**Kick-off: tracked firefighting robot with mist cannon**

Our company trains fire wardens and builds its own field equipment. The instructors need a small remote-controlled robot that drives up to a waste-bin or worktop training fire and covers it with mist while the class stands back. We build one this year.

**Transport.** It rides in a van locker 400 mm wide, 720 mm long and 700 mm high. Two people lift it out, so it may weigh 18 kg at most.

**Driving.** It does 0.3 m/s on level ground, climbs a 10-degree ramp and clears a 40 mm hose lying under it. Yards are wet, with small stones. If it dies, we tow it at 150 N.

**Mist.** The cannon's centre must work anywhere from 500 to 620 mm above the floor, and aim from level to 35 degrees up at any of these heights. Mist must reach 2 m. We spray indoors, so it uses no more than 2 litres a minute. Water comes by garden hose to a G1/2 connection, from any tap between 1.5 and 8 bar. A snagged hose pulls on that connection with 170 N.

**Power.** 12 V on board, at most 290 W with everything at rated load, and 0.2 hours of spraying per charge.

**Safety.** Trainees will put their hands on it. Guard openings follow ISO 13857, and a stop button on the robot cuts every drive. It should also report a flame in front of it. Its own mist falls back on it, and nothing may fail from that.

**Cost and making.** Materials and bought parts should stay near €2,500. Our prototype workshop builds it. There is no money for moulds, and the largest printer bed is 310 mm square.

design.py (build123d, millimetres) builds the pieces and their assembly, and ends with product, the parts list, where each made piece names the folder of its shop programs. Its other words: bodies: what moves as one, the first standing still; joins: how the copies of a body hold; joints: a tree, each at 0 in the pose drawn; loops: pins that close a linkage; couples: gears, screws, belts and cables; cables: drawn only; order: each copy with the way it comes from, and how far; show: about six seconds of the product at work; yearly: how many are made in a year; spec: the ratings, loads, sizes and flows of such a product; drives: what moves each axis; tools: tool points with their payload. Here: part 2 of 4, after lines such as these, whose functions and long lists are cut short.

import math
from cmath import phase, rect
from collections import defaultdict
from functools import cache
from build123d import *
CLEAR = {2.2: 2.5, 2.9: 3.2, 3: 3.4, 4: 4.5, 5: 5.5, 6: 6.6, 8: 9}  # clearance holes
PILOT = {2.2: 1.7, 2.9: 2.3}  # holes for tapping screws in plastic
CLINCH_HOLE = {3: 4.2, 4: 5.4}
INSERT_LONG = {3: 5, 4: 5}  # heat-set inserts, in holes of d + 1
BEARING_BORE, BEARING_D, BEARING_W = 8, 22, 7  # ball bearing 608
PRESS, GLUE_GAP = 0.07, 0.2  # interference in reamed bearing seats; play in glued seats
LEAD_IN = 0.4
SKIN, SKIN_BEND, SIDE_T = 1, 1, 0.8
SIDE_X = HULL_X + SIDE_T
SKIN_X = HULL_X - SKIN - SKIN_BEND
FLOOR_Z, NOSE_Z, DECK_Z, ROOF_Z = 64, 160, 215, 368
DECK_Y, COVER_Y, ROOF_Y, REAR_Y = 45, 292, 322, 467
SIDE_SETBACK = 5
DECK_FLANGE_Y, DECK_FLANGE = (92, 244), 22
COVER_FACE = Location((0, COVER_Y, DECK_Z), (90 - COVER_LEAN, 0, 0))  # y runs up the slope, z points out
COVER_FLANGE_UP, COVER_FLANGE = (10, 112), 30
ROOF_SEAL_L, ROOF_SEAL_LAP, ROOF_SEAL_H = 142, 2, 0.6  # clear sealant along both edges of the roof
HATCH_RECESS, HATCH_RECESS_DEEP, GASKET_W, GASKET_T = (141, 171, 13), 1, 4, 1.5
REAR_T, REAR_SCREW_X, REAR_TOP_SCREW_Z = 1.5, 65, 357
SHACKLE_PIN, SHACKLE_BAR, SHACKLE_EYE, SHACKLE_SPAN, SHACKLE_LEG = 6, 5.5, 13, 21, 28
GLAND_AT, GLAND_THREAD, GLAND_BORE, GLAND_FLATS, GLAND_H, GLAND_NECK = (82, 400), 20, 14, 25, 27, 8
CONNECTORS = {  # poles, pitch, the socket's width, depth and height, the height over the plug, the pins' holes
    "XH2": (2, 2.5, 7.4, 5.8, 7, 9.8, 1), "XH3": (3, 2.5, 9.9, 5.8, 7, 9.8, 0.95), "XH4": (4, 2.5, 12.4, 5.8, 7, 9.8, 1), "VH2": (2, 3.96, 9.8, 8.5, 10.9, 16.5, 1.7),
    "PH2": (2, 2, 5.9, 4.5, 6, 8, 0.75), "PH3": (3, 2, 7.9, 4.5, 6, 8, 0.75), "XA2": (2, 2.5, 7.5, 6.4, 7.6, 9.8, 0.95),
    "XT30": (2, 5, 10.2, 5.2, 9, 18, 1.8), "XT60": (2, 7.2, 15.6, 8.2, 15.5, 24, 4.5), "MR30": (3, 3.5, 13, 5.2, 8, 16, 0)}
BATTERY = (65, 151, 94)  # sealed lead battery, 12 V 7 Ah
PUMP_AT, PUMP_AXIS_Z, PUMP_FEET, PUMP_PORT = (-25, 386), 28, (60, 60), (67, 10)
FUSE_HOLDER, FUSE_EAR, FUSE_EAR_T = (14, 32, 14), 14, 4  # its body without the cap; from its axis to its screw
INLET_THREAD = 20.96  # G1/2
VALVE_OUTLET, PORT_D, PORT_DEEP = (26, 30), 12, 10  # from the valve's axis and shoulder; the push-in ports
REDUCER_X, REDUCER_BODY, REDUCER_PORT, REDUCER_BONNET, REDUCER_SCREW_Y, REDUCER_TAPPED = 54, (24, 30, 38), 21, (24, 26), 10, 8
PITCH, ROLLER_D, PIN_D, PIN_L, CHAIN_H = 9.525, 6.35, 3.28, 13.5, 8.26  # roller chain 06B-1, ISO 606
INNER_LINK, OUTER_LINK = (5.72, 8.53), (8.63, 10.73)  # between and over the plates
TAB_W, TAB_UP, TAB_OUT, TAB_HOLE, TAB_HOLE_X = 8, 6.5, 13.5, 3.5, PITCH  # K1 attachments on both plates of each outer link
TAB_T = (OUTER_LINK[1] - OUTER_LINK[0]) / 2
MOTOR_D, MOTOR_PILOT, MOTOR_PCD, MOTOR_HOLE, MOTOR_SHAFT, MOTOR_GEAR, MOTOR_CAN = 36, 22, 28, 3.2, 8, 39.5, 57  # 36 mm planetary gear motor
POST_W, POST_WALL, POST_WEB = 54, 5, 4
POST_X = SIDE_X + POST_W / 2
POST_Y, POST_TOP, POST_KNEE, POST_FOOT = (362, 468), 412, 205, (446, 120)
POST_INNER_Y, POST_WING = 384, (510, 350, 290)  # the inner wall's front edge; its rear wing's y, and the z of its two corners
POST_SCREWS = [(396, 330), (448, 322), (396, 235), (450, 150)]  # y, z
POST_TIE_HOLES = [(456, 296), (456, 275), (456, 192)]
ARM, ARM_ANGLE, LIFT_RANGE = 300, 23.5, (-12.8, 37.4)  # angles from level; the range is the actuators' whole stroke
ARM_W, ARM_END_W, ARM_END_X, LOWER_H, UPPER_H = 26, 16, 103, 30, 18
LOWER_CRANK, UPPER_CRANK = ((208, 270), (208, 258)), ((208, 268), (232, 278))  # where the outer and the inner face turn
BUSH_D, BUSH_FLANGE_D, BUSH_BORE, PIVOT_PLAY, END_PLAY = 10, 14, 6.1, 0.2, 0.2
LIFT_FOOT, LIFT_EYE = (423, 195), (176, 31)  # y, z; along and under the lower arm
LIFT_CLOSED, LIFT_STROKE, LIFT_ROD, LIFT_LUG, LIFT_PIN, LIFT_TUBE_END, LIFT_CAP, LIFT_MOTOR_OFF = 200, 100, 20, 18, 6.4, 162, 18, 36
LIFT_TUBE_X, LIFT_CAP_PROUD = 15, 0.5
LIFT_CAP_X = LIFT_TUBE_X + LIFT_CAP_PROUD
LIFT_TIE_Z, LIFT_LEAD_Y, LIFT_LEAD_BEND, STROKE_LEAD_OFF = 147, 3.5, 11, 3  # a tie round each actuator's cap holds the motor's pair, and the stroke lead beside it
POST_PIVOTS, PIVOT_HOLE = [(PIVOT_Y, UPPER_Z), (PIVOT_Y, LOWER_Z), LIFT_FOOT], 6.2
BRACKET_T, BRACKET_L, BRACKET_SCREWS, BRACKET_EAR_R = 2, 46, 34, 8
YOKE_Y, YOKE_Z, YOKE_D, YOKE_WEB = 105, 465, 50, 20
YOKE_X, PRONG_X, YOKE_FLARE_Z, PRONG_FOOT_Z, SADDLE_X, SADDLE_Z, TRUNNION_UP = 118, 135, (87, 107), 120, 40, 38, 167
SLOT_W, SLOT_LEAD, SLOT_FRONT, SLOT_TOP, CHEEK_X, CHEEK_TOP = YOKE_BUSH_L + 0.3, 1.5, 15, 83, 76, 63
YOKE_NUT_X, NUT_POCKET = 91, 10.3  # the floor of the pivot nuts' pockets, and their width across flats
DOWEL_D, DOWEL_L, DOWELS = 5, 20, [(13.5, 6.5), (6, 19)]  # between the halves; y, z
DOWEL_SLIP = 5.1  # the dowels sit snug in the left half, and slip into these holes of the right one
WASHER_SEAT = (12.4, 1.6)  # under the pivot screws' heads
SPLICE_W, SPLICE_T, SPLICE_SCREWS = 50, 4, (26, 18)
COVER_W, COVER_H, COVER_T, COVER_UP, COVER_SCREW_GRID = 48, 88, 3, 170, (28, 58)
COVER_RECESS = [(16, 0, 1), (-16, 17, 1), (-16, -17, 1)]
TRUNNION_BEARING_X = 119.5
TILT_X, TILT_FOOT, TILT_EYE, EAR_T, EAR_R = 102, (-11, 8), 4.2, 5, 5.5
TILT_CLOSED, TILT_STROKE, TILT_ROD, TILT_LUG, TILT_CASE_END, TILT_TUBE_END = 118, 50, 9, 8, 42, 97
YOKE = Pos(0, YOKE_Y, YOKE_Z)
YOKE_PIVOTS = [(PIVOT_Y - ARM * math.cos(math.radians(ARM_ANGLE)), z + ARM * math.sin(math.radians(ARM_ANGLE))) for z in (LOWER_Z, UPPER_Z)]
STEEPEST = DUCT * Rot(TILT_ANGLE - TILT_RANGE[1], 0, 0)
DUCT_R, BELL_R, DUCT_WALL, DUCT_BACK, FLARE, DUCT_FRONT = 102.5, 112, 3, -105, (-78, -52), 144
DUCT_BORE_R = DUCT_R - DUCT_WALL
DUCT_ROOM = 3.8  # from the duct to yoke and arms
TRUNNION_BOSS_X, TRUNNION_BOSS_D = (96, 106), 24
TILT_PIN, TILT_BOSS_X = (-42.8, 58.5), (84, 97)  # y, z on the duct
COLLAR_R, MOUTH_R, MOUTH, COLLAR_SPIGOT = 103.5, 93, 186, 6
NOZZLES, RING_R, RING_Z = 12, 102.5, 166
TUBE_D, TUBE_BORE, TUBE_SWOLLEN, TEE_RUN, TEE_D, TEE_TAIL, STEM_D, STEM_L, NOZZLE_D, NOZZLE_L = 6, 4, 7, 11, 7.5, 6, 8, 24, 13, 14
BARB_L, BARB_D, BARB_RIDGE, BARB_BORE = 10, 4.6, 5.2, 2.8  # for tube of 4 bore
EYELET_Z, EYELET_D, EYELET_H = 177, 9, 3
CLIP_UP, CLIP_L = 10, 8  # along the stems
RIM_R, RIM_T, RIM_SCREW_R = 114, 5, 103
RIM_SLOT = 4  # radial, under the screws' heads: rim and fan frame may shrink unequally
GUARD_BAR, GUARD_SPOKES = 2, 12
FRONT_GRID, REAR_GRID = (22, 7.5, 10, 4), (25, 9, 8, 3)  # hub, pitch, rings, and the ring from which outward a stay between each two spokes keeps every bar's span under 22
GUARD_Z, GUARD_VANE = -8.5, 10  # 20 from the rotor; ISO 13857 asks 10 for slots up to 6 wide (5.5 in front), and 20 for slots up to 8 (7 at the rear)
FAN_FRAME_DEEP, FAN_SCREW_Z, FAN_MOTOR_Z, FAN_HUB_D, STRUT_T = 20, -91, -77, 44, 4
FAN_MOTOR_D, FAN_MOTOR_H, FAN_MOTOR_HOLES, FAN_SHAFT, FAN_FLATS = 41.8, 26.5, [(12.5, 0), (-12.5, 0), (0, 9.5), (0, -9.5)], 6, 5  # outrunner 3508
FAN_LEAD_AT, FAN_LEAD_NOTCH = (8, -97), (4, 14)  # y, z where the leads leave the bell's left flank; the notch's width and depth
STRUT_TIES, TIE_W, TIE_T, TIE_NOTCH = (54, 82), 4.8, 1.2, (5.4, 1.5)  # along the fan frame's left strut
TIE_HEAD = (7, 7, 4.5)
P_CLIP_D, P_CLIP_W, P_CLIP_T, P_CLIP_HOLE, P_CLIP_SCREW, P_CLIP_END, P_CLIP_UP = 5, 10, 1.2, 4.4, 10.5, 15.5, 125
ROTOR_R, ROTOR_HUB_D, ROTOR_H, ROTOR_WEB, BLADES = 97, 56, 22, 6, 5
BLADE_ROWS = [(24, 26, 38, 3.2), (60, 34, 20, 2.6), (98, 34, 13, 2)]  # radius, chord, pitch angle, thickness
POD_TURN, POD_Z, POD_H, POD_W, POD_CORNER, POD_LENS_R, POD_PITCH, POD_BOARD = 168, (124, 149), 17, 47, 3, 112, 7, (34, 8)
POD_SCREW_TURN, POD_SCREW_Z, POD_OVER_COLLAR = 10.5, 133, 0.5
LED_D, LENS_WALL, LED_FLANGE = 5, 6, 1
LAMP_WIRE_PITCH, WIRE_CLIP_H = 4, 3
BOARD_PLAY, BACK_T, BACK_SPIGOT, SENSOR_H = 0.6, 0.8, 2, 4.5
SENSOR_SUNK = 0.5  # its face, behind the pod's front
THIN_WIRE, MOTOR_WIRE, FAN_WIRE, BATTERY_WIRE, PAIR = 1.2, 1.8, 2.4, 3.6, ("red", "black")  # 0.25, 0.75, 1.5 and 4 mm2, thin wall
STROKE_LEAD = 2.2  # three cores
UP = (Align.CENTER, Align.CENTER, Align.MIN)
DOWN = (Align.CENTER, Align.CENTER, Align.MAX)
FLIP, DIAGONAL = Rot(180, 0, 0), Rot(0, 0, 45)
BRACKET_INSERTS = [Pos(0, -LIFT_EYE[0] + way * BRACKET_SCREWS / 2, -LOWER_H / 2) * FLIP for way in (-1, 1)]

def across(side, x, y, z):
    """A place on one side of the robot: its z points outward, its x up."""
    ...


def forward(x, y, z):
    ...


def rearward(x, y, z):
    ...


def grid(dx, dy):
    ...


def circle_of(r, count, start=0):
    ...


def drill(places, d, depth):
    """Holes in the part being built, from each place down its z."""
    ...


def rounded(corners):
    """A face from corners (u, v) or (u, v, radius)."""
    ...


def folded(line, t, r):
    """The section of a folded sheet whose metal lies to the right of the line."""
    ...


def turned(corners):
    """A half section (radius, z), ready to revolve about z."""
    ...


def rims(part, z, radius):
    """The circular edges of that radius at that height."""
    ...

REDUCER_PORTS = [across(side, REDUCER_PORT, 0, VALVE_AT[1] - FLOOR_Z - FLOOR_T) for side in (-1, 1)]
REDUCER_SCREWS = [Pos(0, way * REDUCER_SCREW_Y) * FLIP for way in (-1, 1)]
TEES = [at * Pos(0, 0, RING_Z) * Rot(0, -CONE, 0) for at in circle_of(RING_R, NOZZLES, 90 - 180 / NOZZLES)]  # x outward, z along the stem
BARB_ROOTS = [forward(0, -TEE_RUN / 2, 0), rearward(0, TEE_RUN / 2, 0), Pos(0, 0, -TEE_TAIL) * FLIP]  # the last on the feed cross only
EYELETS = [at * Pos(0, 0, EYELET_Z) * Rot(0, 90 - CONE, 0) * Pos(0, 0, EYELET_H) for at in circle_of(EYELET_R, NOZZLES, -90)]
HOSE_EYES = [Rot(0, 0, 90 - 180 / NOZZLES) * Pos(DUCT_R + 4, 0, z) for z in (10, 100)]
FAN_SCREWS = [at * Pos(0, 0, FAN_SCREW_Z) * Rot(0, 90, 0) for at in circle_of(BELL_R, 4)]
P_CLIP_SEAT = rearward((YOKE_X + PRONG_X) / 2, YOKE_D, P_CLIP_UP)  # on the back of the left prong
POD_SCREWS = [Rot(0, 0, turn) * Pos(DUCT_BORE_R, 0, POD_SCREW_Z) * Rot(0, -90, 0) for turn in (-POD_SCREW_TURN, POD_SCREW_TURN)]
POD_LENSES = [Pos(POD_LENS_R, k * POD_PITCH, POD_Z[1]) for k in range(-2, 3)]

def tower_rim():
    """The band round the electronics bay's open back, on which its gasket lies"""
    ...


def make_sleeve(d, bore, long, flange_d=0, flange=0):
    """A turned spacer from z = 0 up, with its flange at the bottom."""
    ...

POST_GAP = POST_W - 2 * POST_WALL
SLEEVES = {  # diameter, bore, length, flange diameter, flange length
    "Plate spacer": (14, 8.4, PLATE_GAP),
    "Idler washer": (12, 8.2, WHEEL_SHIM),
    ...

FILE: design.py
def make_plate_spacer():
    return make_sleeve(*SLEEVES["Plate spacer"])


def make_idler_washer():
    return make_sleeve(*SLEEVES["Idler washer"])


def make_idler_spacer():
    return make_sleeve(*SLEEVES["Idler spacer"])


def make_axle_bush():
    return make_sleeve(*SLEEVES["Axle bush"])


def make_arm_bush():
    return make_sleeve(*SLEEVES["Arm bush"])


def make_yoke_bush():
    return make_sleeve(*SLEEVES["Yoke bush"])


def make_rod_bush():
    return make_sleeve(*SLEEVES["Rod bush"])


def make_eye_bush():
    return make_sleeve(*SLEEVES["Eye bush"])


def make_actuator_spacer():
    return make_sleeve(*SLEEVES["Actuator spacer"])


def make_trunnion_spacer():
    return make_sleeve(*SLEEVES["Trunnion spacer"])


# Boom

def mirrored(piece):
    with BuildPart() as other:
        add(piece.mirror(Plane.YZ))
    return other.part


@cache
def make_left_post():
    front, back = POST_Y
    with BuildPart() as post:
        foot, (wing_y, wing_z, wing_root) = [(*POST_FOOT, 10), (back, POST_FOOT[1])], POST_WING
        outer = rounded([(back, POST_TOP), (front, POST_TOP, 22), (front, POST_KNEE - 10, 40), *foot])
        inner = rounded([(back, wing_root), (wing_y, wing_z, 25), (wing_y, POST_TOP, 25), (POST_INNER_Y, POST_TOP, 22), (POST_INNER_Y, POST_KNEE - 30, 40), *foot])
        extrude(Plane.YZ.offset(POST_W / 2) * outer, -POST_WALL)
        extrude(Plane.YZ.offset(-POST_W / 2) * inner, POST_WALL)
        with Locations((0, back, POST_TOP)):
            Box(POST_GAP, POST_WEB, POST_TOP - POST_FOOT[1], align=(Align.CENTER, Align.MAX, Align.MAX))
        drill([across(1, POST_W / 2, *at) for at in POST_PIVOTS], PIVOT_HOLE, POST_W)
        drill([across(1, POST_W / 2, *at) for at in POST_TIE_HOLES], 5, POST_WALL)
        drill([across(-1, POST_W / 2, *at) for at in POST_SCREWS], 5, POST_WALL)
    return post.part


def make_right_post():
    return mirrored(make_left_post())


def arm_plan(crank):
    """A left arm from above: its outer face, then its inner face, as (x, y) from the post's pivot."""
    end = ARM_END_X - POST_X
    return [[(way * ARM_W / 2, 20), (way * ARM_W / 2, -start), (end + way * ARM_END_W / 2, -stop), (end + way * ARM_END_W / 2, -ARM - 20)] for way, (start, stop) in zip((1, -1), crank)]


def arm_blank(high, crank):
    outer, inner = arm_plan(crank)
    with BuildPart() as arm:
        extrude(rounded(outer + inner[::-1]), high, both=True)
        with BuildSketch(Plane.YZ):
            with Locations((-ARM / 2, 0)):
                SlotCenterToCenter(ARM, high)
            with Locations((0, 0), (-ARM, 0)):
                Circle(BUSH_D / 2, mode=Mode.SUBTRACT)
        extrude(amount=POST_W, both=True, mode=Mode.INTERSECT)
        chamfer([e for e in arm.edges().filter_by(GeomType.CIRCLE) if abs(e.radius - BUSH_D / 2) < 0.01], 0.6)
    return arm.part


def cornerwise(shape):
    """An arm is longer than the printer's bed is wide, so it is drawn along the bed's diagonal."""
    with BuildPart() as arm:
        add(DIAGONAL * shape)
    return arm.part


@cache
def lower_arm():
    with BuildPart() as arm:
        add(arm_blank(LOWER_H, LOWER_CRANK))
        with BuildSketch(Plane.YZ):
            with Locations((-LOWER_CRANK[0][0] + 18, LOWER_H / 2)):
                Trapezoid(34, 5, 60, align=(Align.CENTER, Align.MIN))  # rib over the actuator's bracket
        extrude(amount=ARM_W / 2 - 3, both=True)
        drill(BRACKET_INSERTS, 5, INSERT_LONG[4] + 2)
    return arm.part


def make_left_lower_arm():
    return cornerwise(lower_arm())


def make_right_lower_arm():
    return cornerwise(mirrored(lower_arm()))


@cache
def upper_arm():
    lowest = Pos(-POST_X, -ARM) * Rot(LIFT_RANGE[0], 0, 0) * Pos(0, *YOKE_PIVOTS[1]).inverse()
    with BuildPart() as arm:
        add(arm_blank(UPPER_H, UPPER_CRANK))
        drill([lowest * STEEPEST], 2 * (RIM_R + DUCT_ROOM), -2 * DUCT_BACK)  # room for the bell, with the boom down and full tilt
    return arm.part


def make_left_upper_arm():
    return cornerwise(upper_arm())


def make_right_upper_arm():
    return cornerwise(mirrored(upper_arm()))


def make_rod_bracket():
    """Its pin lies along x through the origin."""
    top, half = LIFT_EYE[1] - LOWER_H / 2, ARM_W / 2
    with BuildPart() as bracket:
        extrude(Plane.XZ * folded([(-half, -20), (-half, top), (half, top), (half, -20)], BRACKET_T, BRACKET_T), BRACKET_L / 2, both=True)
        ear = rounded([(-BRACKET_L / 2, top), (-BRACKET_L / 2, top - 11), (0, -12, BRACKET_EAR_R), (BRACKET_L / 2, top - 11), (BRACKET_L / 2, top)])
        extrude(Plane.YZ * ear, half, both=True, mode=Mode.INTERSECT)
        drill([across(1, half, 0, 0)], 5.2, ARM_W)
        drill([Pos(0, way * BRACKET_SCREWS / 2, top) for way in (-1, 1)], CLEAR[4], BRACKET_T)
    return bracket.part


# Yoke

def cover_screws(x):
    return [across(1, x, YOKE_D / 2, COVER_UP) * at for at in grid(*COVER_SCREW_GRID[::-1])]


def trunnion_seat():
    """The split seat of the trunnion's bearing, cut from the part being built"""
    drill([across(1, PRONG_X, YOKE_D / 2, TRUNNION_UP)], BEARING_D - 3, PRONG_X - YOKE_X)
    drill([across(1, TRUNNION_BEARING_X + BEARING_W + 0.1, YOKE_D / 2, TRUNNION_UP)], BEARING_D, BEARING_W + 0.2)


@cache
def yoke_half():
    front = [(0, 0), (YOKE_X, 0, 4), (YOKE_X, YOKE_FLARE_Z[0]), (PRONG_X, YOKE_FLARE_Z[1]), (PRONG_X, TRUNNION_UP), (YOKE_X, TRUNNION_UP),
             (YOKE_X, PRONG_FOOT_Z, 15), (SADDLE_X, SADDLE_Z, 15), (0, SADDLE_Z)]
    slot_in, slot_out, corner = ARM_END_X - SLOT_W / 2, ARM_END_X + SLOT_W / 2, (Align.MIN,) * 3
    with BuildPart() as yoke:
        extrude(Plane.XZ * rounded(front), -YOKE_D)
        with Locations((0, YOKE_WEB, 0)):
            Box(CHEEK_X, YOKE_D, TRUNNION_UP, align=corner, mode=Mode.SUBTRACT)
        over_cheek = [(YOKE_WEB, CHEEK_TOP), (YOKE_D - 15, CHEEK_TOP), (YOKE_D, CHEEK_TOP - 15), (YOKE_D, TRUNNION_UP), (YOKE_WEB, TRUNNION_UP)]
        extrude(Plane.YZ * rounded(over_cheek), slot_out, mode=Mode.SUBTRACT)
        with Locations((slot_in, SLOT_FRONT, 0)):
            Box(SLOT_W, YOKE_D, SLOT_TOP, align=corner, mode=Mode.SUBTRACT)  # the arms' slot
        mouth = [(slot_in, YOKE_D - 2 * SLOT_LEAD), (slot_out, YOKE_D - 2 * SLOT_LEAD), (slot_out + SLOT_LEAD, YOKE_D), (slot_in - SLOT_LEAD, YOKE_D)]
        extrude(rounded(mouth), SLOT_TOP, mode=Mode.SUBTRACT)
        steepest = YOKE.inverse() * STEEPEST
        bell = [(RIM_R, DUCT_BACK - 20), (RIM_R, DUCT_BACK + 3), (BELL_R, DUCT_BACK + 10), (BELL_R, FLARE[0] + 1), (DUCT_R, FLARE[1] + 1)]
        with BuildSketch(Plane(steepest * Rot(90, 0, 0) * Rot(0, 180, 0))):
            Polygon((0, bell[0][1]), *[(r + DUCT_ROOM, z) for r, z in bell], (0, bell[-1][1]), align=None)
        revolve(axis=steepest.z_axis, mode=Mode.SUBTRACT)  # room for the bell at full tilt
        drill([steepest * Pos(0, -BELL_R - 1, FAN_SCREW_Z + 7)], 13, -DUCT_BACK)  # and for its lowest screw
        with BuildSketch(Plane.YZ.offset(TILT_X + TILT_LUG / 2 + 0.3), Plane.YZ.offset(TILT_X - TILT_LUG / 2 - 0.3 - EAR_T)):
            with Locations(TILT_FOOT):
                Circle(EAR_R)
                Rectangle(-TILT_FOOT[0], 2 * EAR_R, align=(Align.MIN, Align.CENTER))
                Circle(TILT_EYE / 2, mode=Mode.SUBTRACT)
        extrude(amount=EAR_T)
        trunnion_seat()
        for y, z in YOKE_PIVOTS:
            drill([across(1, YOKE_X, y - YOKE_Y, z - YOKE_Z)], PIVOT_HOLE, YOKE_X - YOKE_NUT_X)
            drill([across(1, YOKE_X, y - YOKE_Y, z - YOKE_Z)], *WASHER_SEAT)
            with BuildSketch(Plane(across(1, YOKE_NUT_X, y - YOKE_Y, z - YOKE_Z))):
                RegularPolygon(NUT_POCKET / 2, 6, major_radius=False)
            extrude(amount=CHEEK_X - YOKE_NUT_X, mode=Mode.SUBTRACT)
        drill([across(-1, 0, *at) for at in DOWELS], DOWEL_D, DOWEL_L / 2 + 0.5)
        drill(cover_screws(PRONG_X)[:2], 4, INSERT_LONG[3] + 1)
        drill([forward(0, 0, SADDLE_Z / 2) * at for at in grid(*SPLICE_SCREWS)[2:]], 5, INSERT_LONG[4] + 2)
    return yoke.part


def make_left_yoke_half():
    with BuildPart() as yoke:
        add(yoke_half())
        drill([P_CLIP_SEAT], 5, INSERT_LONG[4] + 2)
    return yoke.part


def make_right_yoke_half():
    with BuildPart() as yoke:
        add(mirrored(yoke_half()))
        drill([across(1, 0, *at) for at in DOWELS], DOWEL_SLIP, DOWEL_L / 2 + 0.5)
    return yoke.part


def make_splice_plate():
    with BuildPart() as plate:
        with BuildSketch():
            RectangleRounded(SPLICE_W, SADDLE_Z, 1)
        extrude(amount=SPLICE_T)
        drill([Pos(0, 0, SPLICE_T) * at for at in grid(*SPLICE_SCREWS)], CLEAR[4], SPLICE_T)
    return plate.part


def make_trunnion_cap():
    with BuildPart() as cap:
        with Locations(across(1, PRONG_X, YOKE_D / 2, TRUNNION_UP)):
            Cylinder(YOKE_D / 2, PRONG_X - YOKE_X, rotation=(0, 0, 180), align=DOWN)
        with BuildSketch(Plane(across(1, PRONG_X, YOKE_D / 2, COVER_UP))):
            SlotOverall(COVER_H, COVER_W)
        extrude(amount=-INSERT_LONG[3] - 1)
        split(bisect_by=Plane.XY.offset(TRUNNION_UP))
        trunnion_seat()
        drill(cover_screws(PRONG_X)[2:], 4, INSERT_LONG[3] + 1)
    return cap.part


def make_trunnion_cover():
    with BuildPart() as cover:
        with BuildSketch():
            SlotOverall(COVER_H, COVER_W)
        extrude(amount=COVER_T)
        chamfer(cover.edges().group_by(Axis.Z)[-1], 1.2)
        extrude(Plane.XY.offset(COVER_T) * rounded(COVER_RECESS), -0.8, mode=Mode.SUBTRACT)
        drill([Pos(0, 0, COVER_T) * at for at in grid(*COVER_SCREW_GRID[::-1])], CLEAR[3], COVER_T)
    return cover.part


# Cannon

def fan_lead_notch():
    """Cut from the part being built. It is open to the rear, so that the leads are laid in with their plug on; the rear rim shuts it"""
    wide, deep = FAN_LEAD_NOTCH
    y, top = FAN_LEAD_AT[0], DUCT_BACK + deep
    notch = rounded([(y - wide / 2, DUCT_BACK), (y + wide / 2, DUCT_BACK), (y + wide / 2, top, 1.5), (y - wide / 2, top, 1.5)])
    extrude(Plane.YZ.offset(BELL_R) * notch, DUCT_R - BELL_R, mode=Mode.SUBTRACT)


def make_duct():
    outside = [(BELL_R, DUCT_BACK), (BELL_R, FLARE[0], 20), (DUCT_R, FLARE[1], 20), (DUCT_R, DUCT_FRONT)]
    with BuildPart() as duct:
        revolve(Rot(0, 0, 45) * turned(outside + [(r - DUCT_WALL, *rest) for r, *rest in outside[::-1]]), Axis.Z)
        for (inner, outer), at, d, hole, deep in ((TRUNNION_BOSS_X, (0, 0), TRUNNION_BOSS_D, 8.2, 10), (TILT_BOSS_X, TILT_PIN, 12, 4, 9)):
            bosses = [across(side, outer, *at) for side in (-1, 1)]
            with Locations(*bosses):
                Cylinder(d / 2, outer - inner, align=DOWN)
            drill(bosses, hole, deep)
        with Locations(*HOSE_EYES):
            Cylinder(TUBE_D / 2 + 2.5, 6)
            Cylinder(TUBE_D / 2 + 0.4, 6, mode=Mode.SUBTRACT)
        drill(FAN_SCREWS, CLEAR[3], DUCT_WALL + 1)
        fan_lead_notch()
        drill([Rot(0, 0, POD_TURN) * at * Pos(0, 0, 1) for at in POD_SCREWS], CLEAR[2.2], DUCT_WALL + 2)
    return duct.part


def make_collar():
    spigot, back = DUCT_BORE_R - GLUE_GAP, DUCT_FRONT - COLLAR_SPIGOT
    with BuildPart() as collar:
        revolve(Rot(0, 0, 7) * turned([(spigot - 0.6, back), (spigot, back + 0.6), (spigot, DUCT_FRONT), (COLLAR_R, DUCT_FRONT), (MOUTH_R, MOUTH), (MOUTH_R - DUCT_WALL, MOUTH),
                                       (MOUTH_R - DUCT_WALL, MOUTH - 1), (spigot - 2.4, DUCT_FRONT + 12), (spigot - 2.4, back)]), Axis.Z)
        with BuildSketch(*[Plane(at * Pos(0, 0, CLIP_UP)) for at in TEES]):  # a clip for each stem
            Circle(STEM_D / 2 + 1.3)
            with Locations((-STEM_D / 2 - 0.8, 0)):
                Rectangle(2, 4)
            Circle(STEM_D / 2, mode=Mode.SUBTRACT)
            Polygon((0, -3.7), (2, -3.7), (6, -5.5), (6, 5.5), (2, 3.7), (0, 3.7), align=None, mode=Mode.SUBTRACT)
        extrude(amount=CLIP_L)
        with Locations(*EYELETS):
            Cone(EYELET_D / 2 + 1.5, EYELET_D / 2 - 0.5, EYELET_H + 1, align=DOWN)
        drill(EYELETS[1:], 5, EYELET_H - 0.5)
        drill(EYELETS[:1], PILOT[2.9], EYELET_H + 5)
    return collar.part


def make_fan_frame():
    outer = BELL_R - DUCT_WALL - 0.1
    with BuildPart() as frame:
        with BuildSketch(Plane.XY.offset(DUCT_BACK)):
            with PolarLocations(outer, 4):
                Rectangle(4, 11)  # only these four pads touch the duct
            Circle(outer, mode=Mode.INTERSECT)
            Circle(outer - 0.4)
            Circle(outer - 2.4, mode=Mode.SUBTRACT)
            with PolarLocations(outer / 2, 4):
                Rectangle(outer - 2, STRUT_T)
            with PolarLocations(RIM_SCREW_R - 0.5, 4):
                RectangleRounded(10, 11, 2)
        extrude(amount=FAN_FRAME_DEEP)
        with Locations((0, 0, DUCT_BACK)):
            Cylinder(FAN_HUB_D / 2, FAN_MOTOR_Z - DUCT_BACK, align=UP)
        front = DUCT_BACK + FAN_FRAME_DEEP
        revolve(Rot(0, 0, 45) * turned([(outer - 1, front), (outer + 1, front), (outer + 1, front - 2)]), Axis.Z, mode=Mode.SUBTRACT)  # lead-in
        drill([Pos(*at, FAN_MOTOR_Z) for at in FAN_MOTOR_HOLES], CLEAR[3], 5)
        drill([Pos(*at, FAN_MOTOR_Z - 5) for at in FAN_MOTOR_HOLES], 6.4, FAN_MOTOR_Z - DUCT_BACK)
        drill([Pos(0, 0, FAN_MOTOR_Z)], 7, 2)
        drill([at * Pos(0, 0, -DUCT_WALL) for at in FAN_SCREWS], 4, INSERT_LONG[3] + 2)
        drill([at * Pos(0, 0, DUCT_BACK) * FLIP for at in circle_of(RIM_SCREW_R, 4)], 4, INSERT_LONG[3] + 2)
        fan_lead_notch()
        with Locations(*[(x, 0, DUCT_BACK) for x in STRUT_TIES]):
            Box(TIE_NOTCH[0], STRUT_T, TIE_NOTCH[1], align=UP, mode=Mode.SUBTRACT)  # keep the leads' ties from sliding
    return frame.part


def guard_grid(radius, hub, pitch, rings, stay_ring):
    stay_root = hub + stay_ring * pitch - GUARD_BAR / 2
    with BuildSketch() as guard:
        Circle(radius)
        for k in reversed(range(rings)):
            RegularPolygon(hub + (k + 1) * pitch - GUARD_BAR, GUARD_SPOKES, major_radius=False, mode=Mode.SUBTRACT)
            RegularPolygon(hub + k * pitch, GUARD_SPOKES, major_radius=False)
        with PolarLocations(radius / 2, GUARD_SPOKES):
            Rectangle(radius - 0.4, GUARD_BAR)
        with PolarLocations(stay_root, GUARD_SPOKES, 180 / GUARD_SPOKES):
            Rectangle((rings - stay_ring) * pitch, GUARD_BAR, align=(Align.MIN, Align.CENTER))
    return guard.sketch


def make_fan_guard():
    """Keeps a hand in the mouth from the rotor; it seats against the trunnions' bosses"""
    outer = DUCT_BORE_R - GLUE_GAP
    with BuildPart() as guard:
        extrude(guard_grid(outer, *FRONT_GRID), -RIM_T)
        with BuildSketch():
            Circle(outer)
            Circle(outer - GUARD_BAR, mode=Mode.SUBTRACT)
            Circle(FRONT_GRID[0] / 3)
            with PolarLocations(outer / 2, GUARD_SPOKES):
                Rectangle(outer - 0.4, GUARD_BAR)
        extrude(amount=-GUARD_VANE)
        drill([across(side, DUCT_R, 0, -GUARD_Z) for side in (-1, 1)], TRUNNION_BOSS_D, DUCT_R - TRUNNION_BOSS_X[0] + 0.5)
    return guard.part


def make_rear_rim():  # nylon and not ASA, for the thin bars of its guard
    with BuildPart() as rim:
        with BuildSketch():
            add(guard_grid(RIM_R, *REAR_GRID))
            with PolarLocations(RIM_SCREW_R, 4):
                SlotOverall(RIM_SLOT, CLEAR[3], mode=Mode.SUBTRACT)
        extrude(amount=-RIM_T)
        chamfer(rims(rim, -RIM_T, RIM_R), 1)
    return rim.part

def make_rotor():
    with BuildPart() as blade:
        for radius, chord, pitch, thick in BLADE_ROWS:
            with BuildSketch(Plane.YZ.offset(radius)):
                with Locations((0, ROTOR_H / 2)):
                    SlotOverall(chord, thick, rotation=-pitch)
        loft()
        Cylinder(ROTOR_R, ROTOR_H, rotation=(0, 0, 180), align=UP, mode=Mode.INTERSECT)
    with BuildPart() as rotor:
        Cylinder(ROTOR_HUB_D / 2, ROTOR_H, rotation=(0, 0, 180), align=UP)
        with PolarLocations(0, BLADES):
            add(blade.part)
        drill([Pos(0, 0, ROTOR_H)], ROTOR_HUB_D - 7, ROTOR_H - ROTOR_WEB)
        with BuildSketch():
            Circle(FAN_SHAFT / 2 + 0.1)
            Rectangle(FAN_FLATS + 0.2, 2 * FAN_SHAFT, mode=Mode.INTERSECT)
        extrude(amount=ROTOR_WEB, mode=Mode.SUBTRACT)
    return rotor.part


def make_pod():
    """It is drawn on the duct's +x side, before its turn by POD_TURN. Its front reaches over the collar's lip, so that the flame sensor looks over the ring to the jet's axis."""
    (back, front), over, lip = POD_Z, COLLAR_R + POD_OVER_COLLAR, DUCT_FRONT - POD_OVER_COLLAR
    with BuildPart() as pod:
        section = turned([(DUCT_R, back), (DUCT_R + POD_H - 1, back, 1), (DUCT_R + POD_H, front, 1.5), (over, front), (over, lip), (DUCT_R, lip - 2)])
        revolve(Rot(0, 0, -45) * section, Axis.Z, 90)
        with BuildSketch(Plane.YZ):
            with Locations((0, (back + front) / 2)):
                RectangleRounded(POD_W, front - back, POD_CORNER)
        extrude(amount=2 * DUCT_R, mode=Mode.INTERSECT)
        with BuildSketch(Plane.XY.offset(back)):
            with Locations((POD_LENS_R, 0)):
                RectangleRounded(POD_BOARD[1] + BOARD_PLAY, POD_BOARD[0] + BOARD_PLAY, 1.2)
        extrude(amount=front - back - LENS_WALL, mode=Mode.SUBTRACT)
        drill(POD_LENSES, LED_D + GLUE_GAP, LENS_WALL)
        drill([POD_LENSES[2] * Pos(0, 0, LED_FLANGE - SENSOR_H - SENSOR_SUNK)], LED_D + 1, LENS_WALL)  # for the sensor's flange
        drill(POD_SCREWS, PILOT[2.2], 10.5)
    return pod.part


# Bought fasteners

SCREW_HEADS = {  # head diameter, height, key
    "ISO4762": {3: (5.5, 3, 2.5), 4: (7, 4, 3), 5: (8.5, 5, 4), 6: (10, 6, 5), 8: (13, 8, 6)},
    "ISO7380": {3: (5.7, 1.65, 2), 4: (7.6, 2.2, 2.5), 5: (9.5, 2.75, 3), 6: (10.5, 3.3, 4)},
    "TAPPING": {2.2: (4.2, 1.8, 1.5), 2.9: (5.5, 2.4, 2)},
}
NUTS = {4: (7, 3.2, 5), 5: (8, 4.7, 6.2), 6: (10, 5.2, 7), 8: (13, 6.8, 9.2)}  # across flats, height, height with the nylon ring
WASHERS = {3: (3.2, 7, 0.5), 4: (4.3, 9, 0.8), 6: (6.4, 12, 1.6), 8: (8.4, 16, 1.6)}
CLINCH_BODY = {3: (6.3, 1.5), 4: (7.9, 2)}
CLOSED_NUT = (9.6, 7)  # the closed M3 clinch nut's length under the sheet, and its thread's depth


def make_screw(kind, d, long):
    head, high, key = SCREW_HEADS[kind][d]
    crown = [(head / 2, 0.9 * high), (0.45 * head, high)] if kind == "ISO4762" else [(head / 2, 0.2 * high), (0.42 * head, 0.6 * high), (0.25 * head, high)]
    tip = [(0.1 * d, -long), (d / 2, 0.8 * d - long)] if kind == "TAPPING" else [(0.39 * d, -long), (d / 2, 0.11 * d - long)]
    with BuildPart() as screw:
        revolve(turned([(0, -long), *tip, (d / 2, 0), (head / 2, 0), *crown, (0, high)]), Axis.Z)
        with BuildSketch(Plane.XY.offset(high)):
            RegularPolygon(key / 2, 6, major_radius=False)
        extrude(amount=-0.55 * high, mode=Mode.SUBTRACT)
    return screw.part


def make_hex_nut(d, flats, high, ring_top=0):
    with BuildPart() as nut:
        with BuildSketch():
            RegularPolygon(flats / 2, 6, major_radius=False)
        extrude(amount=high)
        if ring_top:
            with Locations((0, 0, high)):
                Cone(0.47 * flats, 0.4 * flats, ring_top - high, align=UP)
        Cylinder(d / 2, 4 * high, mode=Mode.SUBTRACT)
    return nut.part


def make_ring(bore, d, high, align=UP):
    with BuildPart() as ring:
        Cylinder(d / 2, high, align=align)
        Cylinder(bore / 2, high, align=align, mode=Mode.SUBTRACT)
    return ring.part


def make_insert(d):
    return make_ring(d, d + 1, INSERT_LONG[d], DOWN)


def make_clinch_nut(d):
    with BuildPart() as nut:
        Cylinder(CLINCH_BODY[d][0] / 2, CLINCH_BODY[d][1], align=UP)
        Cylinder(CLINCH_HOLE[d] / 2, 0.9, align=DOWN)
        Cylinder(d / 2, 6, mode=Mode.SUBTRACT)
    return nut.part


def make_closed_nut():  # its end is shut, so that no water follows the screw
    long, deep = CLOSED_NUT
    with BuildPart() as nut:
        Cylinder(CLINCH_BODY[3][0] / 2, long, align=UP)
        Cylinder(CLINCH_HOLE[3] / 2, 0.9, align=DOWN)
        drill([Pos(0, 0, -0.9) * FLIP], 3, 0.9 + deep)
    return nut.part


def make_rod(d, long, align=DOWN, key=0):
    """A stud or, with a key's socket, a set screw."""
    with BuildPart() as rod:
        Cylinder(d / 2, long, align=align)
        chamfer(rod.edges().filter_by(GeomType.CIRCLE), min(d / 10, 0.6))
        if key:
            with BuildSketch():
                RegularPolygon(key / 2, 6, major_radius=False)
            extrude(amount=-key, mode=Mode.SUBTRACT)
    return rod.part


def make_grommet(hole, bore, panel):  # its pierced membrane, which stretches over the plugs and hugs the wires, is left out
    with BuildPart() as grommet:
        revolve(turned([(bore / 2, 1.8), (hole / 2 + 2, 1.8, 0.7), (hole / 2 + 2, 0), (hole / 2, 0), (hole / 2, -panel), (hole / 2 + 1, -panel),
                        (hole / 2 - 0.3, -panel - 1.8), (bore / 2, -panel - 1.8)]), Axis.Z)
    return grommet.part


def make_cable_gland():  # its slit three-hole seal is left out
    with BuildPart() as gland:
        revolve(turned([(GLAND_BORE / 2, -GLAND_NECK), (GLAND_THREAD / 2, -GLAND_NECK), (GLAND_THREAD / 2, 10), (GLAND_FLATS / 2 - 0.5, 10),
                        (GLAND_FLATS / 2 - 0.5, GLAND_H, 4), (GLAND_BORE / 2, GLAND_H)]), Axis.Z)
        for z, high in ((0, 5), (10, 10)):  # body and cap nut
            with BuildSketch(Plane.XY.offset(z)):
                RegularPolygon(GLAND_FLATS / 2, 6, major_radius=False, rotation=30)
                Circle(GLAND_BORE / 2, mode=Mode.SUBTRACT)
            extrude(amount=high)
    return gland.part


def make_hatch_gasket():  # drawn at its free thickness
    wide, long, corner = HATCH_RECESS
    with BuildPart() as gasket:
        with BuildSketch():
            for inset, mode in ((0.5, Mode.ADD), (0.5 + GASKET_W, Mode.SUBTRACT)):
                RectangleRounded(wide - 2 * inset, long - 2 * inset, corner - inset, mode=mode)
        extrude(amount=GASKET_T)
    return gasket.part


def make_tower_gasket():  # drawn at its free thickness
    with BuildPart() as gasket:
        extrude(tower_rim(), GASKET_T)
    return gasket.part


def make_roof_seal():
    """A bead over the seam between the roof's left edge and the hull side, tooled against the post"""
    top, edge, bend = ROOF_Z + ROOF_SEAL_H, ROOF_Z - SKIN, SKIN + SKIN_BEND
    with BuildPart() as seal:
        with BuildSketch(Plane.XZ):
            add(rounded([(SKIN_X - ROOF_SEAL_LAP, ROOF_Z), (SKIN_X, ROOF_Z), (SKIN_X, edge), (SIDE_X, edge), (SIDE_X, top), (SKIN_X - ROOF_SEAL_LAP / 2, top)]))
            with Locations((SKIN_X, ROOF_Z - bend)):
                Circle(bend, mode=Mode.SUBTRACT)
        extrude(amount=ROOF_SEAL_L / 2, both=True)
    return seal.part


def edge_seal(outline):
    """A bead in the gap between the skin's edge and a hull side"""
    with BuildPart() as seal:
        extrude(Plane.YZ * rounded(outline), (SIDE_X - SKIN_X) / 2, both=True)
    return seal.part


def make_nose_seal():
    """From the floor up the nose, as far as the deck's side flange"""
    end, low = DECK_FLANGE_Y[0], DECK_Z - 2
    return edge_seal([(0, FLOOR_Z), (0, NOSE_Z, 2), (DECK_Y, DECK_Z, 2), (end, DECK_Z), (end, low), (DECK_Y + SIDE_SETBACK, low, 2),
                      (SIDE_SETBACK, NOSE_Z - 2, 2), (SIDE_SETBACK, FLOOR_Z)])


def make_deck_seal():
    """From the deck's side flange to the vented cover's"""
    start, low = DECK_FLANGE_Y[1], DECK_Z - 2
    inner, outer = [tuple((COVER_FACE * Pos(0, COVER_FLANGE_UP[0], z)).position)[1:] for z in (-3.3, 0)]
    return edge_seal([(start, DECK_Z), (start, low), (COVER_Y + 3, low, 2), inner, outer, (COVER_Y, DECK_Z)])


def make_cable_tie(wide, high, bundle):
    """Closed round an arm that runs along y, and round a bundle at its +x side."""
    def loop(more):
        u, v, flat = wide / 2 + more, high / 2 + more, high / 2 - 0.75 * bundle + more
        return Plane.XZ * rounded([(-u, -v), (u, -v), (u + bundle, -flat), (u + bundle, flat), (u, v), (-u, v)])

    with BuildPart() as tie:
        extrude(loop(TIE_T), TIE_W / 2, both=True)
        extrude(loop(0), TIE_W / 2, both=True, mode=Mode.SUBTRACT)
        with Locations((0, 0, -high / 2)):
            Box(*TIE_HEAD, align=DOWN)
    return tie.part


def make_wire_clip():
    with BuildPart() as clip:
        with BuildSketch():
            RectangleRounded(2 * WIRE_CLIP_H - 1, 7, 1)
            SlotCenterToCenter(3 * THIN_WIRE, THIN_WIRE + 0.4, rotation=90, mode=Mode.SUBTRACT)
        extrude(amount=1.25, both=True)
        with Locations((0.4 - WIRE_CLIP_H, 0, 0)):
            Box(0.8, 7, 8)
    return clip.part


def make_p_clip():
    """Drawn closed. Its screw is the origin, and the leads run along y"""
    outer = P_CLIP_D / 2 + P_CLIP_T
    with BuildPart() as clip:
        with BuildSketch(Plane.XZ):
            with Locations((-P_CLIP_SCREW, 0)):
                Rectangle(P_CLIP_END, 2 * P_CLIP_T, align=(Align.MIN, Align.MIN))
            with Locations((-P_CLIP_SCREW, outer)):
                Circle(outer)
                Circle(P_CLIP_D / 2, mode=Mode.SUBTRACT)
        extrude(amount=P_CLIP_W / 2, both=True)
        fillet(clip.edges().filter_by(Axis.Z).group_by(Axis.X)[-1], 0.4 * P_CLIP_W)
        drill([Pos(0, 0, 2 * P_CLIP_T)], P_CLIP_HOLE, 2 * P_CLIP_T)
    return clip.part


def make_shackle_bow():
    with BuildPart() as bow:
        with BuildLine(Plane.XZ) as path:
            Line((-SHACKLE_SPAN / 2, -4), (-SHACKLE_SPAN / 2, -SHACKLE_LEG))
            ThreePointArc((-SHACKLE_SPAN / 2, -SHACKLE_LEG), (0, -SHACKLE_LEG - SHACKLE_SPAN / 2), (SHACKLE_SPAN / 2, -SHACKLE_LEG))
            Line((SHACKLE_SPAN / 2, -SHACKLE_LEG), (SHACKLE_SPAN / 2, -4))
        with BuildSketch(Plane((-SHACKLE_SPAN / 2, 0, -4))):
            Circle(SHACKLE_BAR / 2 - 0.25)
        sweep(path=path.line)
        eye = rounded([(SHACKLE_SPAN / 2 - SHACKLE_BAR / 2, 0), (SHACKLE_SPAN / 2 + SHACKLE_BAR / 2, 0), (SHACKLE_SPAN / 2 + SHACKLE_BAR / 2, SHACKLE_EYE / 2, 1.5),
                       (SHACKLE_SPAN / 2 - SHACKLE_BAR / 2, SHACKLE_EYE / 2, 1.5)])
        mirror(revolve(Plane.XZ * eye, Axis.X), Plane.YZ)
        drill([across(1, SHACKLE_SPAN, 0, 0)], SHACKLE_PIN + 0.2, SHACKLE_SPAN)
        drill([across(-1, SHACKLE_SPAN, 0, 0)], SHACKLE_PIN, SHACKLE_SPAN)
    return bow.part


def make_shackle_pin():
    half = (SHACKLE_SPAN + SHACKLE_BAR) / 2
    with BuildPart() as pin:
        with Locations(across(1, half, 0, 0)):
            Cylinder(SHACKLE_PIN / 2, 2 * half + 0.5, align=DOWN)
            Cylinder(4.5, 2.5, align=UP)
        with BuildSketch(Plane(Location((half + 7, 0, 0), (50, 0, 0)))):
            RectangleRounded(11, 8.4, 2.5)
            with Locations((1, 0)):
                Circle(1.7, mode=Mode.SUBTRACT)
        extrude(amount=1.4, both=True)
    return pin.part


# Bought drives

def outer_link():
    between = OUTER_LINK[0] / 2
    with BuildPart() as link:
        with Locations(*[across(1, 0, way * PITCH / 2, 0) for way in (-1, 1)]):
            Cylinder(PIN_D / 2, PIN_L)
        with BuildSketch(Plane.YZ.offset(between), Plane.YZ.offset(-between - TAB_T)):
            SlotCenterToCenter(PITCH, CHAIN_H)
        extrude(amount=TAB_T)
        tab = extrude(Plane.XZ * folded([(between, 0), (between, TAB_UP), (TAB_OUT, TAB_UP)], TAB_T, 0.5), TAB_W / 2, both=True)
        mirror(tab, Plane.YZ)
        drill([Pos(side * TAB_HOLE_X, 0, TAB_UP) for side in (-1, 1)], TAB_HOLE, TAB_T)
    return link.part


def make_roller_chain():
    links, outer = track_links(), outer_link()
    with BuildPart() as chain:
        with BuildSketch(Plane.YZ.offset(INNER_LINK[0] / 2), Plane.YZ.offset(-INNER_LINK[1] / 2)):
            with Locations(*[Location((middle.real, middle.imag), turn) for middle, turn in links[1::2]]):
                SlotCenterToCenter(PITCH, CHAIN_H)
        extrude(amount=(INNER_LINK[1] - INNER_LINK[0]) / 2)
        with BuildSketch(Plane.YZ):
            with Locations(*[(pin.real, pin.imag) for pin in track_pins()]):
                Circle(ROLLER_D / 2)
        extrude(amount=INNER_LINK[0] / 2, both=True)
        with Locations(*outer_link_places()):
            add(outer)
    return chain.part


def make_gear_motor():
    end = -MOTOR_GEAR - MOTOR_CAN
    with BuildPart() as motor:
        revolve(turned([(0, 2.5), (MOTOR_PILOT / 2, 2.5), (MOTOR_PILOT / 2, 0), (MOTOR_D / 2, 0), (MOTOR_D / 2, -MOTOR_GEAR), (MOTOR_D / 2 - 0.4, -MOTOR_GEAR),
                        (MOTOR_D / 2 - 0.4, end, 1), (5.7, end), (5.7, end - 2), (0, end - 2)]), Axis.Z)
        with Locations((0, 12, end), (0, -12, end)):
            Box(3.2, 0.5, 6, align=DOWN)  # terminals
        drill(circle_of(MOTOR_PCD / 2, 4, 45), 3, 7)
        drill([Pos(0, 0, 2.5)], MOTOR_SHAFT + 0.2, 9.5)
    return motor.part


def make_gear_motor_shaft():
    with BuildPart() as shaft:
        with Locations((0, 0, 20)):
            Cylinder((MOTOR_SHAFT - 0.03) / 2, 27, align=DOWN)
        chamfer(shaft.edges().group_by(Axis.Z)[-1], LEAD_IN)
        with Locations((MOTOR_SHAFT - 1, 0, 20)):
            Box(MOTOR_SHAFT, MOTOR_SHAFT, 15, align=DOWN, mode=Mode.SUBTRACT)
    return shaft.part


def lift_tube_corners(more=0):
    half = LIFT_TUBE_X + more
    return [(-half, half, 13), (-half, -8, 3), (-9 - more, -21 - more, 2), (9 + more, -21 - more, 2), (half, -8, 3), (half, half, 13)]


def make_lift_actuator():
    """The rear pin lies along x through the origin, the rod points to +z, the motor lies at +y."""
    with BuildPart() as case:
        extrude(Plane.XY.offset(10) * rounded([(-20, -21, 10), (20, -21, 10), (20, 54, 19), (-20, 54, 19)]), 25)
        extrude(Plane.YZ * rounded([(-9, 10), (-9, -9, 5), (9, -9, 5), (9, 10)]), LIFT_LUG / 2, both=True)
        extrude(Plane.XY.offset(35) * rounded(lift_tube_corners()), LIFT_TUBE_END - LIFT_CAP - 35)
        with Locations((0, LIFT_MOTOR_OFF - 1, 35)):
            Cylinder(18.5, 75, align=UP)
            Cylinder(6, 77, align=UP)
        drill([across(1, LIFT_LUG / 2, 0, 0)], LIFT_PIN, LIFT_LUG)
        drill([Pos(0, 0, LIFT_TUBE_END)], LIFT_ROD + 0.3, LIFT_TUBE_END - 33)
    return case.part


def make_lift_actuator_cap():
    with BuildPart() as cap:
        extrude(Plane.XY.offset(LIFT_TUBE_END - LIFT_CAP) * rounded(lift_tube_corners(LIFT_CAP_PROUD)), LIFT_CAP)
        chamfer(cap.edges().group_by(Axis.Z)[-1], 1)
        drill([Pos(0, 0, LIFT_TUBE_END)], LIFT_ROD + 0.2, LIFT_CAP)
    return cap.part


def make_actuator_tie():
    """Closed round a lift actuator's cap, and round its leads at the +x side, so that their loop hangs clear of the track"""
    over_leads = [(LIFT_CAP_X + STROKE_LEAD, LIFT_LEAD_Y - STROKE_LEAD_OFF, 1), (LIFT_CAP_X + MOTOR_WIRE, LIFT_LEAD_Y + MOTOR_WIRE, 1), (8.5, LIFT_CAP_X, 13)]
    held = rounded(lift_tube_corners(LIFT_CAP_PROUD)[:-1] + over_leads)
    band = offset(held, TIE_T) - held
    with BuildPart() as tie:
        extrude(band, TIE_W / 2, both=True)
        with Locations(rearward(0, LIFT_CAP_X, 0)):
            Box(*TIE_HEAD, align=UP)
    return tie.part


def make_lift_rod():
    """Its eye is the origin."""
    with BuildPart() as rod:
        with Locations((0, 0, 9)):
            Cylinder(LIFT_ROD / 2, LIFT_CLOSED + 9 - 34, align=DOWN)
        chamfer(rod.edges().group_by(Axis.Z)[-1], 2)
        drill([across(1, LIFT_ROD / 2, 0, 0)], LIFT_PIN, LIFT_ROD)
    return rod.part


def make_tilt_gear_case():
    with BuildPart() as case:
        with BuildSketch(Plane.XY.offset(8)):
            RectangleRounded(19, 18, 2.5)
        extrude(amount=TILT_CASE_END - 16)
        with BuildSketch(Plane.XY.offset(TILT_CASE_END)):
            RectangleRounded(17.5, 17, 2)
        extrude(amount=-8)
        extrude(Plane.YZ * rounded([(-4.5, 8), (-4.5, -4.5, 4), (4.5, -4.5, 4), (4.5, 8)]), TILT_LUG / 2, both=True)
        drill([across(1, TILT_LUG / 2, 0, 0)], TILT_EYE, TILT_LUG)
        drill([Pos(0, 0, TILT_CASE_END)], TILT_ROD + 0.2, 13)
        screws = [forward(side * 5, -9, z) for side, z in ((-1, TILT_CASE_END - 12), (1, 12))]  # the case's own screws, sunk in its front
        drill(screws, 3.6, 1.2)
        with Locations(*[at * Pos(0, 0, -1.2) for at in screws]):
            Cone(1.5, 1.1, 1, align=UP)
    return case.part


def make_tilt_tube():
    with BuildPart() as tube:
        with BuildSketch(Plane.XY.offset(TILT_CASE_END)):
            RectangleRounded(12.5, 12.5, 1.5)
            Circle(TILT_ROD / 2 + 0.1, mode=Mode.SUBTRACT)
        extrude(amount=TILT_TUBE_END - TILT_CASE_END - 2)
        drill([across(side, 6.25, 0, TILT_TUBE_END - 6) for side in (-1, 1)], 3, 0.8)
    return tube.part


def make_tilt_wiper():
    with BuildPart() as wiper:
        with BuildSketch(Plane.XY.offset(TILT_TUBE_END)):
            RectangleRounded(12.5, 12.5, 1.5)
            Circle(TILT_ROD / 2 + 0.1, mode=Mode.SUBTRACT)
        extrude(amount=-2)
    return wiper.part


def make_tilt_rod():
    with BuildPart() as rod:
        with Locations((0, 0, -7)):
            Cylinder(TILT_ROD / 2, TILT_CLOSED - 37, align=DOWN)
    return rod.part


def make_tilt_rod_end():
    with BuildPart() as end:
        extrude(Plane.YZ * rounded([(-4.5, -7), (4.5, -7), (6, -2, 3), (6, 6, 5.5), (-6, 6, 5.5), (-6, -2, 3)]), TILT_LUG / 2, both=True)
        drill([across(1, TILT_LUG / 2, 0, 0)], TILT_EYE, TILT_LUG)
    return end.part


def make_fan_stator():
    with BuildPart() as stator:
        revolve(turned([(2.3, 0), (17, 0), (17, 3.5), (4.4, 3.5), (4.4, 6), (17.5, 6), (17.5, FAN_MOTOR_H - 4), (2.3, FAN_MOTOR_H - 4)]), Axis.Z)
        drill([Pos(*at, 3.5) for at in FAN_MOTOR_HOLES], 3, 3.5)
    return stator.part


def make_fan_bell():
    top = FAN_MOTOR_H
    with BuildPart() as bell:
        revolve(turned([(0, 0.5), (2.2, 0.5), (2.2, top - 3.8), (17.8, top - 3.8), (17.8, 4), (FAN_MOTOR_D / 2, 4), (FAN_MOTOR_D / 2, top - 1), (6, top - 1), (6, top),
                        (FAN_SHAFT / 2, top), (FAN_SHAFT / 2, top + 15), (0, top + 15)]), Axis.Z)
        with Locations(*[(side * (FAN_FLATS / 2 + 1), 0, top) for side in (-1, 1)]):
            Box(2, FAN_SHAFT, 15, align=UP, mode=Mode.SUBTRACT)
    return bell.part


# Bought water parts

def barb():
    with BuildPart() as nipple:
        revolve(turned([(0, 0), (BARB_D / 2, 0), (BARB_D / 2, BARB_L - 4), (BARB_RIDGE / 2, BARB_L - 4), (TUBE_BORE / 2 - 0.1, BARB_L), (0, BARB_L)]), Axis.Z)
    return nipple.part


def make_nozzle_tee(feed=False):
    """The run lies along y, the stem along z; the feed cross has a third barb on its tail."""
    nipple, roots = barb(), BARB_ROOTS[:2 + feed]
    with BuildPart() as tee:
        Cylinder(TEE_D / 2, TEE_RUN, rotation=(90, 0, 0))
        with Locations((0, 0, STEM_L)):
            Cylinder(STEM_D / 2, STEM_L + TEE_TAIL, align=DOWN)
        with Locations(*roots):
            add(nipple)
        drill([at * Pos(0, 0, BARB_L) for at in roots], BARB_BORE, BARB_L + TEE_TAIL)
        drill([Pos(0, 0, STEM_L)], 3.5, STEM_L + 2)
        drill([Pos(0, 0, STEM_L)], 5, 7)
    return tee.part


def make_ring_tube():
    """From one tee to the next, about the duct's axis; its ends are stretched over the barbs."""
    start, knee = Vector(RING_R, TEE_RUN / 2), Vector(RING_R, TEE_RUN / 2 + BARB_L + 0.5)
    far_knee, end = [Vector(p.X, -p.Y).rotate(Axis.Z, 360 / NOZZLES) for p in (knee, start)]
    mouths = [Location(Plane(mouth, z_dir=mouth - inside)) for mouth, inside in ((start, knee), (end, far_knee))]
    with BuildPart() as tube:
        with BuildLine() as path:
            Line(start, knee)
            TangentArc(knee, far_knee, tangent=(0, 1))
            Line(far_knee, end)
        with BuildSketch(Plane(start, z_dir=(0, 1, 0))):
            Circle(TUBE_D / 2)
            Circle(TUBE_BORE / 2, mode=Mode.SUBTRACT)
        sweep(path=path.line)
        with Locations(*mouths):
            Cylinder(TUBE_SWOLLEN / 2, BARB_L, align=DOWN)
        drill(mouths, BARB_D, BARB_L)
    return tube.part


def make_nozzle():
    with BuildPart() as nozzle:
        revolve(turned([(1.25, -5), (2.5, -5), (2.5, 0), (NOZZLE_D / 2, 0), (NOZZLE_D / 2, NOZZLE_L - 3.5), (4, NOZZLE_L), (1.2, NOZZLE_L), (0.2, NOZZLE_L - 1),
                        (0.2, NOZZLE_L - 1.5), (1.25, NOZZLE_L - 2.5)]), Axis.Z)
        drill([Pos(0, 0, NOZZLE_L) * at for at in circle_of(NOZZLE_D / 2 + 1.6, 8, 22.5)], 4, NOZZLE_L)  # finger flutes
    return nozzle.part


def make_pump():
    with BuildPart() as pump:
        with Locations(*grid(*PUMP_FEET)):
            Cylinder(6, 7, align=UP)  # rubber feet
        with BuildSketch(Plane.XY.offset(3)):
            RectangleRounded(PUMP_FEET[0] + 14, PUMP_FEET[1] + 14, 7)
        extrude(amount=2)
        with Locations((0, 0, 5)):
            Box(50, 20, 6, align=UP)
        with Locations(across(1, 13, 0, PUMP_AXIS_Z)):
            Cylinder(21, 78, align=DOWN)
        with BuildSketch(Plane(across(1, 13, 0, PUMP_AXIS_Z))):
            RectangleRounded(45, 45, 9)
        extrude(amount=40)
        ports = [across(1, PUMP_PORT[0], way * PUMP_PORT[1], PUMP_AXIS_Z) for way in (-1, 1)]
        with Locations(*ports):
            Cylinder(PORT_D / 2, 15, align=DOWN)
        drill(ports, TUBE_D, PORT_DEEP)
        with Locations(*[across(-1, 65, way * 8, PUMP_AXIS_Z + 12) for way in (-1, 1)]):
            Cylinder(2.5, 4, align=UP)  # sealed lead-outs
        drill([Pos(0, 0, 7) * at for at in grid(*PUMP_FEET)], CLEAR[4], 7)
    return pump.part


def make_water_valve():
    """Its shoulder lies on the sheet at z = 0, the inlet points to +z and the outlet to -y"""
    with BuildPart() as valve:
        revolve(turned([(0, -42), (11, -42), (11, -4), (14, -4), (14, 0), (INLET_THREAD / 2, 0), (INLET_THREAD / 2, 17), (6, 17), (6, -20), (0, -20)]), Axis.Z)
        outlet = forward(0, -VALVE_OUTLET[0], -VALVE_OUTLET[1])
        with Locations(outlet):
            Cylinder(PORT_D / 2, 20, align=DOWN)
        drill([outlet], TUBE_D, PORT_DEEP)
        with Locations((-24, 0, -26)):
            Box(30, 26, 28)  # coil
        with Locations((-20, 13, -26), (-32, 13, -26)):
            Cylinder(2, 16, rotation=(90, 0, 0))  # sealed lead-outs
    return valve.part


def make_pressure_reducer():
    with BuildPart() as reducer:
        with BuildSketch():
            RectangleRounded(*REDUCER_BODY[:2], 4)
        extrude(amount=REDUCER_BODY[2])
        with Locations((0, 0, REDUCER_BODY[2])):
            Cone(REDUCER_BONNET[0] / 2 - 0.5, REDUCER_BONNET[0] / 3, REDUCER_BONNET[1], align=UP)  # over diaphragm and spring
        with Locations(*REDUCER_PORTS):
            Cylinder(PORT_D / 2, PORT_DEEP, align=DOWN)
        drill(REDUCER_PORTS, TUBE_D, PORT_DEEP)
        drill(REDUCER_SCREWS, 3, REDUCER_TAPPED)
    return reducer.part


def make_strainer():
    with BuildPart() as strainer:
        revolve(turned([(INLET_THREAD / 2, 0), (14, 0), (14, 24), (8, 28), (8, 34), (6.5, 35), (6.5, 38), (8, 39), (8, 46), (7, 48), (4.5, 48), (4.5, 26), (8, 20), (8, 10), (INLET_THREAD / 2, 10)]), Axis.Z)
        drill([Pos(0, 0, 28) * at for at in circle_of(15, 8, 22.5)], 4, 28)
    return strainer.part


# Bought electrics

BATTERY_TABS = [(side * 14, BATTERY[1] / 2 - 14, BATTERY[2]) for side in (1, -1)]


def make_battery():
    with BuildPart() as battery:
        with BuildSketch():
            RectangleRounded(*BATTERY[:2], 2)
        extrude(amount=BATTERY[2])
        with Locations(*BATTERY_TABS):
            Box(6.3, 0.8, 6, align=UP)
    return battery.part


def make_block(wide, long, high, corner):
    """A unit in shrink sleeve or foil"""
    with BuildPart() as block:
        with BuildSketch():
            RectangleRounded(wide, long, corner)
        extrude(amount=high)
    return block.part


def make_led():
    with BuildPart() as led:
        revolve(turned([(0, 0), (2.9, 0), (2.9, LED_FLANGE), (LED_D / 2, LED_FLANGE), (LED_D / 2, 8.6, 2.35), (0, 8.6)]), Axis.Z)
    return led.part


def make_flame_sensor():  # its spacer brings its flat face up to the pod's front, still behind the lamps' tips
    spacer = LENS_WALL + LED_FLANGE - SENSOR_SUNK - SENSOR_H
    with BuildPart() as sensor:
        Cylinder(LED_D / 2, spacer, align=UP)
        revolve(Pos(0, 0, spacer) * turned([(0, 0), (2.9, 0), (2.9, LED_FLANGE), (LED_D / 2, LED_FLANGE), (LED_D / 2, SENSOR_H, 0.3), (0, SENSOR_H)]), Axis.Z)
    return sensor.part


def plug_outline(kind, tight=0):
    """Two cut corners key the plug."""
    u, v = (size / 2 - 0.8 + tight for size in CONNECTORS[kind][2:4])
    return rounded([(-u, -v), (u, -v), (u, v - 1), (u - 1, v), (1 - u, v), (-u, v - 1)])


def make_socket(kind):
    with BuildPart() as socket:
        Box(*CONNECTORS[kind][2:5], align=UP)
        extrude(Plane.XY.offset(2) * plug_outline(kind), CONNECTORS[kind][4], mode=Mode.SUBTRACT)
    return socket.part


def make_plug(kind):
    wide, deep, seated, top = CONNECTORS[kind][2:6]
    with BuildPart() as plug:
        extrude(Plane.XY.offset(2) * plug_outline(kind, 0.01), top - 2)
        with Locations((0, 0, top)):
            Box(wide, deep - 0.8, top - seated - 1, align=DOWN)
    return plug.part


def make_panel_part(section, tabs, tab=(2.8, 0.5, 6)):
    """A round part whose collar lies on the panel at z = 0, with its tabs behind"""
    with BuildPart() as part:
        revolve(turned(section), Axis.Z)
        with Locations(*[(x, 0, section[-1][1]) for x in tabs]):
            Box(*tab, align=DOWN)
    return part.part


def make_stop_button():
    return make_panel_part([(0, 0), (6.7, 0), (6.7, 5), (10, 5, 1.2), (10, 0), (8, 0), (8, -10), (7.5, -10), (7.5, -28), (0, -28)], (-4, 4))


def make_stop_head():
    with BuildPart() as head:
        revolve(turned([(0, 4), (6.55, 4), (6.55, 13), (15, 13, 1.5), (15, 27, 7), (0, 27)]), Axis.Z)
    return head.part


def make_fuse_holder():
    """Its screw is the origin, its leads run along y"""
    wide, long, high = FUSE_HOLDER
    with BuildPart() as holder:
        with BuildSketch():
            with Locations((-FUSE_EAR / 2, 0)):
                SlotCenterToCenter(FUSE_EAR, 10)
            Circle(CLEAR[2.9] / 2, mode=Mode.SUBTRACT)
        extrude(amount=FUSE_EAR_T)
        for less, top in ((0, high), (2, 2 * high)):  # body and cap
            with BuildSketch():
                with Locations((-FUSE_EAR, 0)):
                    RectangleRounded(wide - less, long - 3 * less, 2)
            extrude(amount=top)
    return holder.part


def make_charge_socket():
    return make_panel_part([(0, -6), (2.8, -6), (2.8, 2), (5, 2), (5, 0), (4, 0), (4, -8), (3.25, -8), (3.25, -9), (0, -9)], (-2.5, 2.5), (0.5, 2, 4))


def make_main_switch():
    with BuildPart() as switch:
        Box(21, 15, 2, align=UP)
        Box(19, 12.7, 11, align=DOWN)
        extrude(Plane.XZ * rounded([(-8.3, 2), (8.3, 2), (8.3, 5), (0, 3), (-8.3, 3)]), 5, both=True)
        extrude(Plane.XZ * rounded([(9.5, -REAR_T), (10.1, -REAR_T - 0.6), (9.5, -8), (-9.5, -8), (-10.1, -REAR_T - 0.6), (-9.5, -REAR_T)]), 2.5, both=True)  # snap wedges
        with Locations((-3.5, 0, -11), (3.5, 0, -11)):
            Box(0.8, 4.8, 6, align=DOWN)
    return switch.part


# Where each copy lies, what it moves with, and when it goes in.
# Studs, set screws and all screws of tracks, boom, yoke and fan that have no lock nut go in with medium thread locker.

places, bodies = defaultdict(list), defaultdict(list, frame=[])
joins, order, joints, loops, couples, ties = [], [], [], [], [], []
X, TOP, BELOW, FRONT, BACK = (1, 0, 0), (0, 0, 1), (0, 0, -1), (0, -1, 0), (0, 1, 0)


def lay(name, at, body="frame"):
    places[name].append(at)
    bodies[body].append(f"{name}-{len(places[name])}")
    return bodies[body][-1]


def put(copies, way=None, travel=40, steps=order):
    steps.append({"put": list(copies), **({"from": tuple(way), "travel": travel} if way is not None and steps else {})})
    return copies


def fit(name, at, way=None, travel=40, body="frame", steps=order):
    return put([lay(name, at, body)], way, travel, steps)[0]
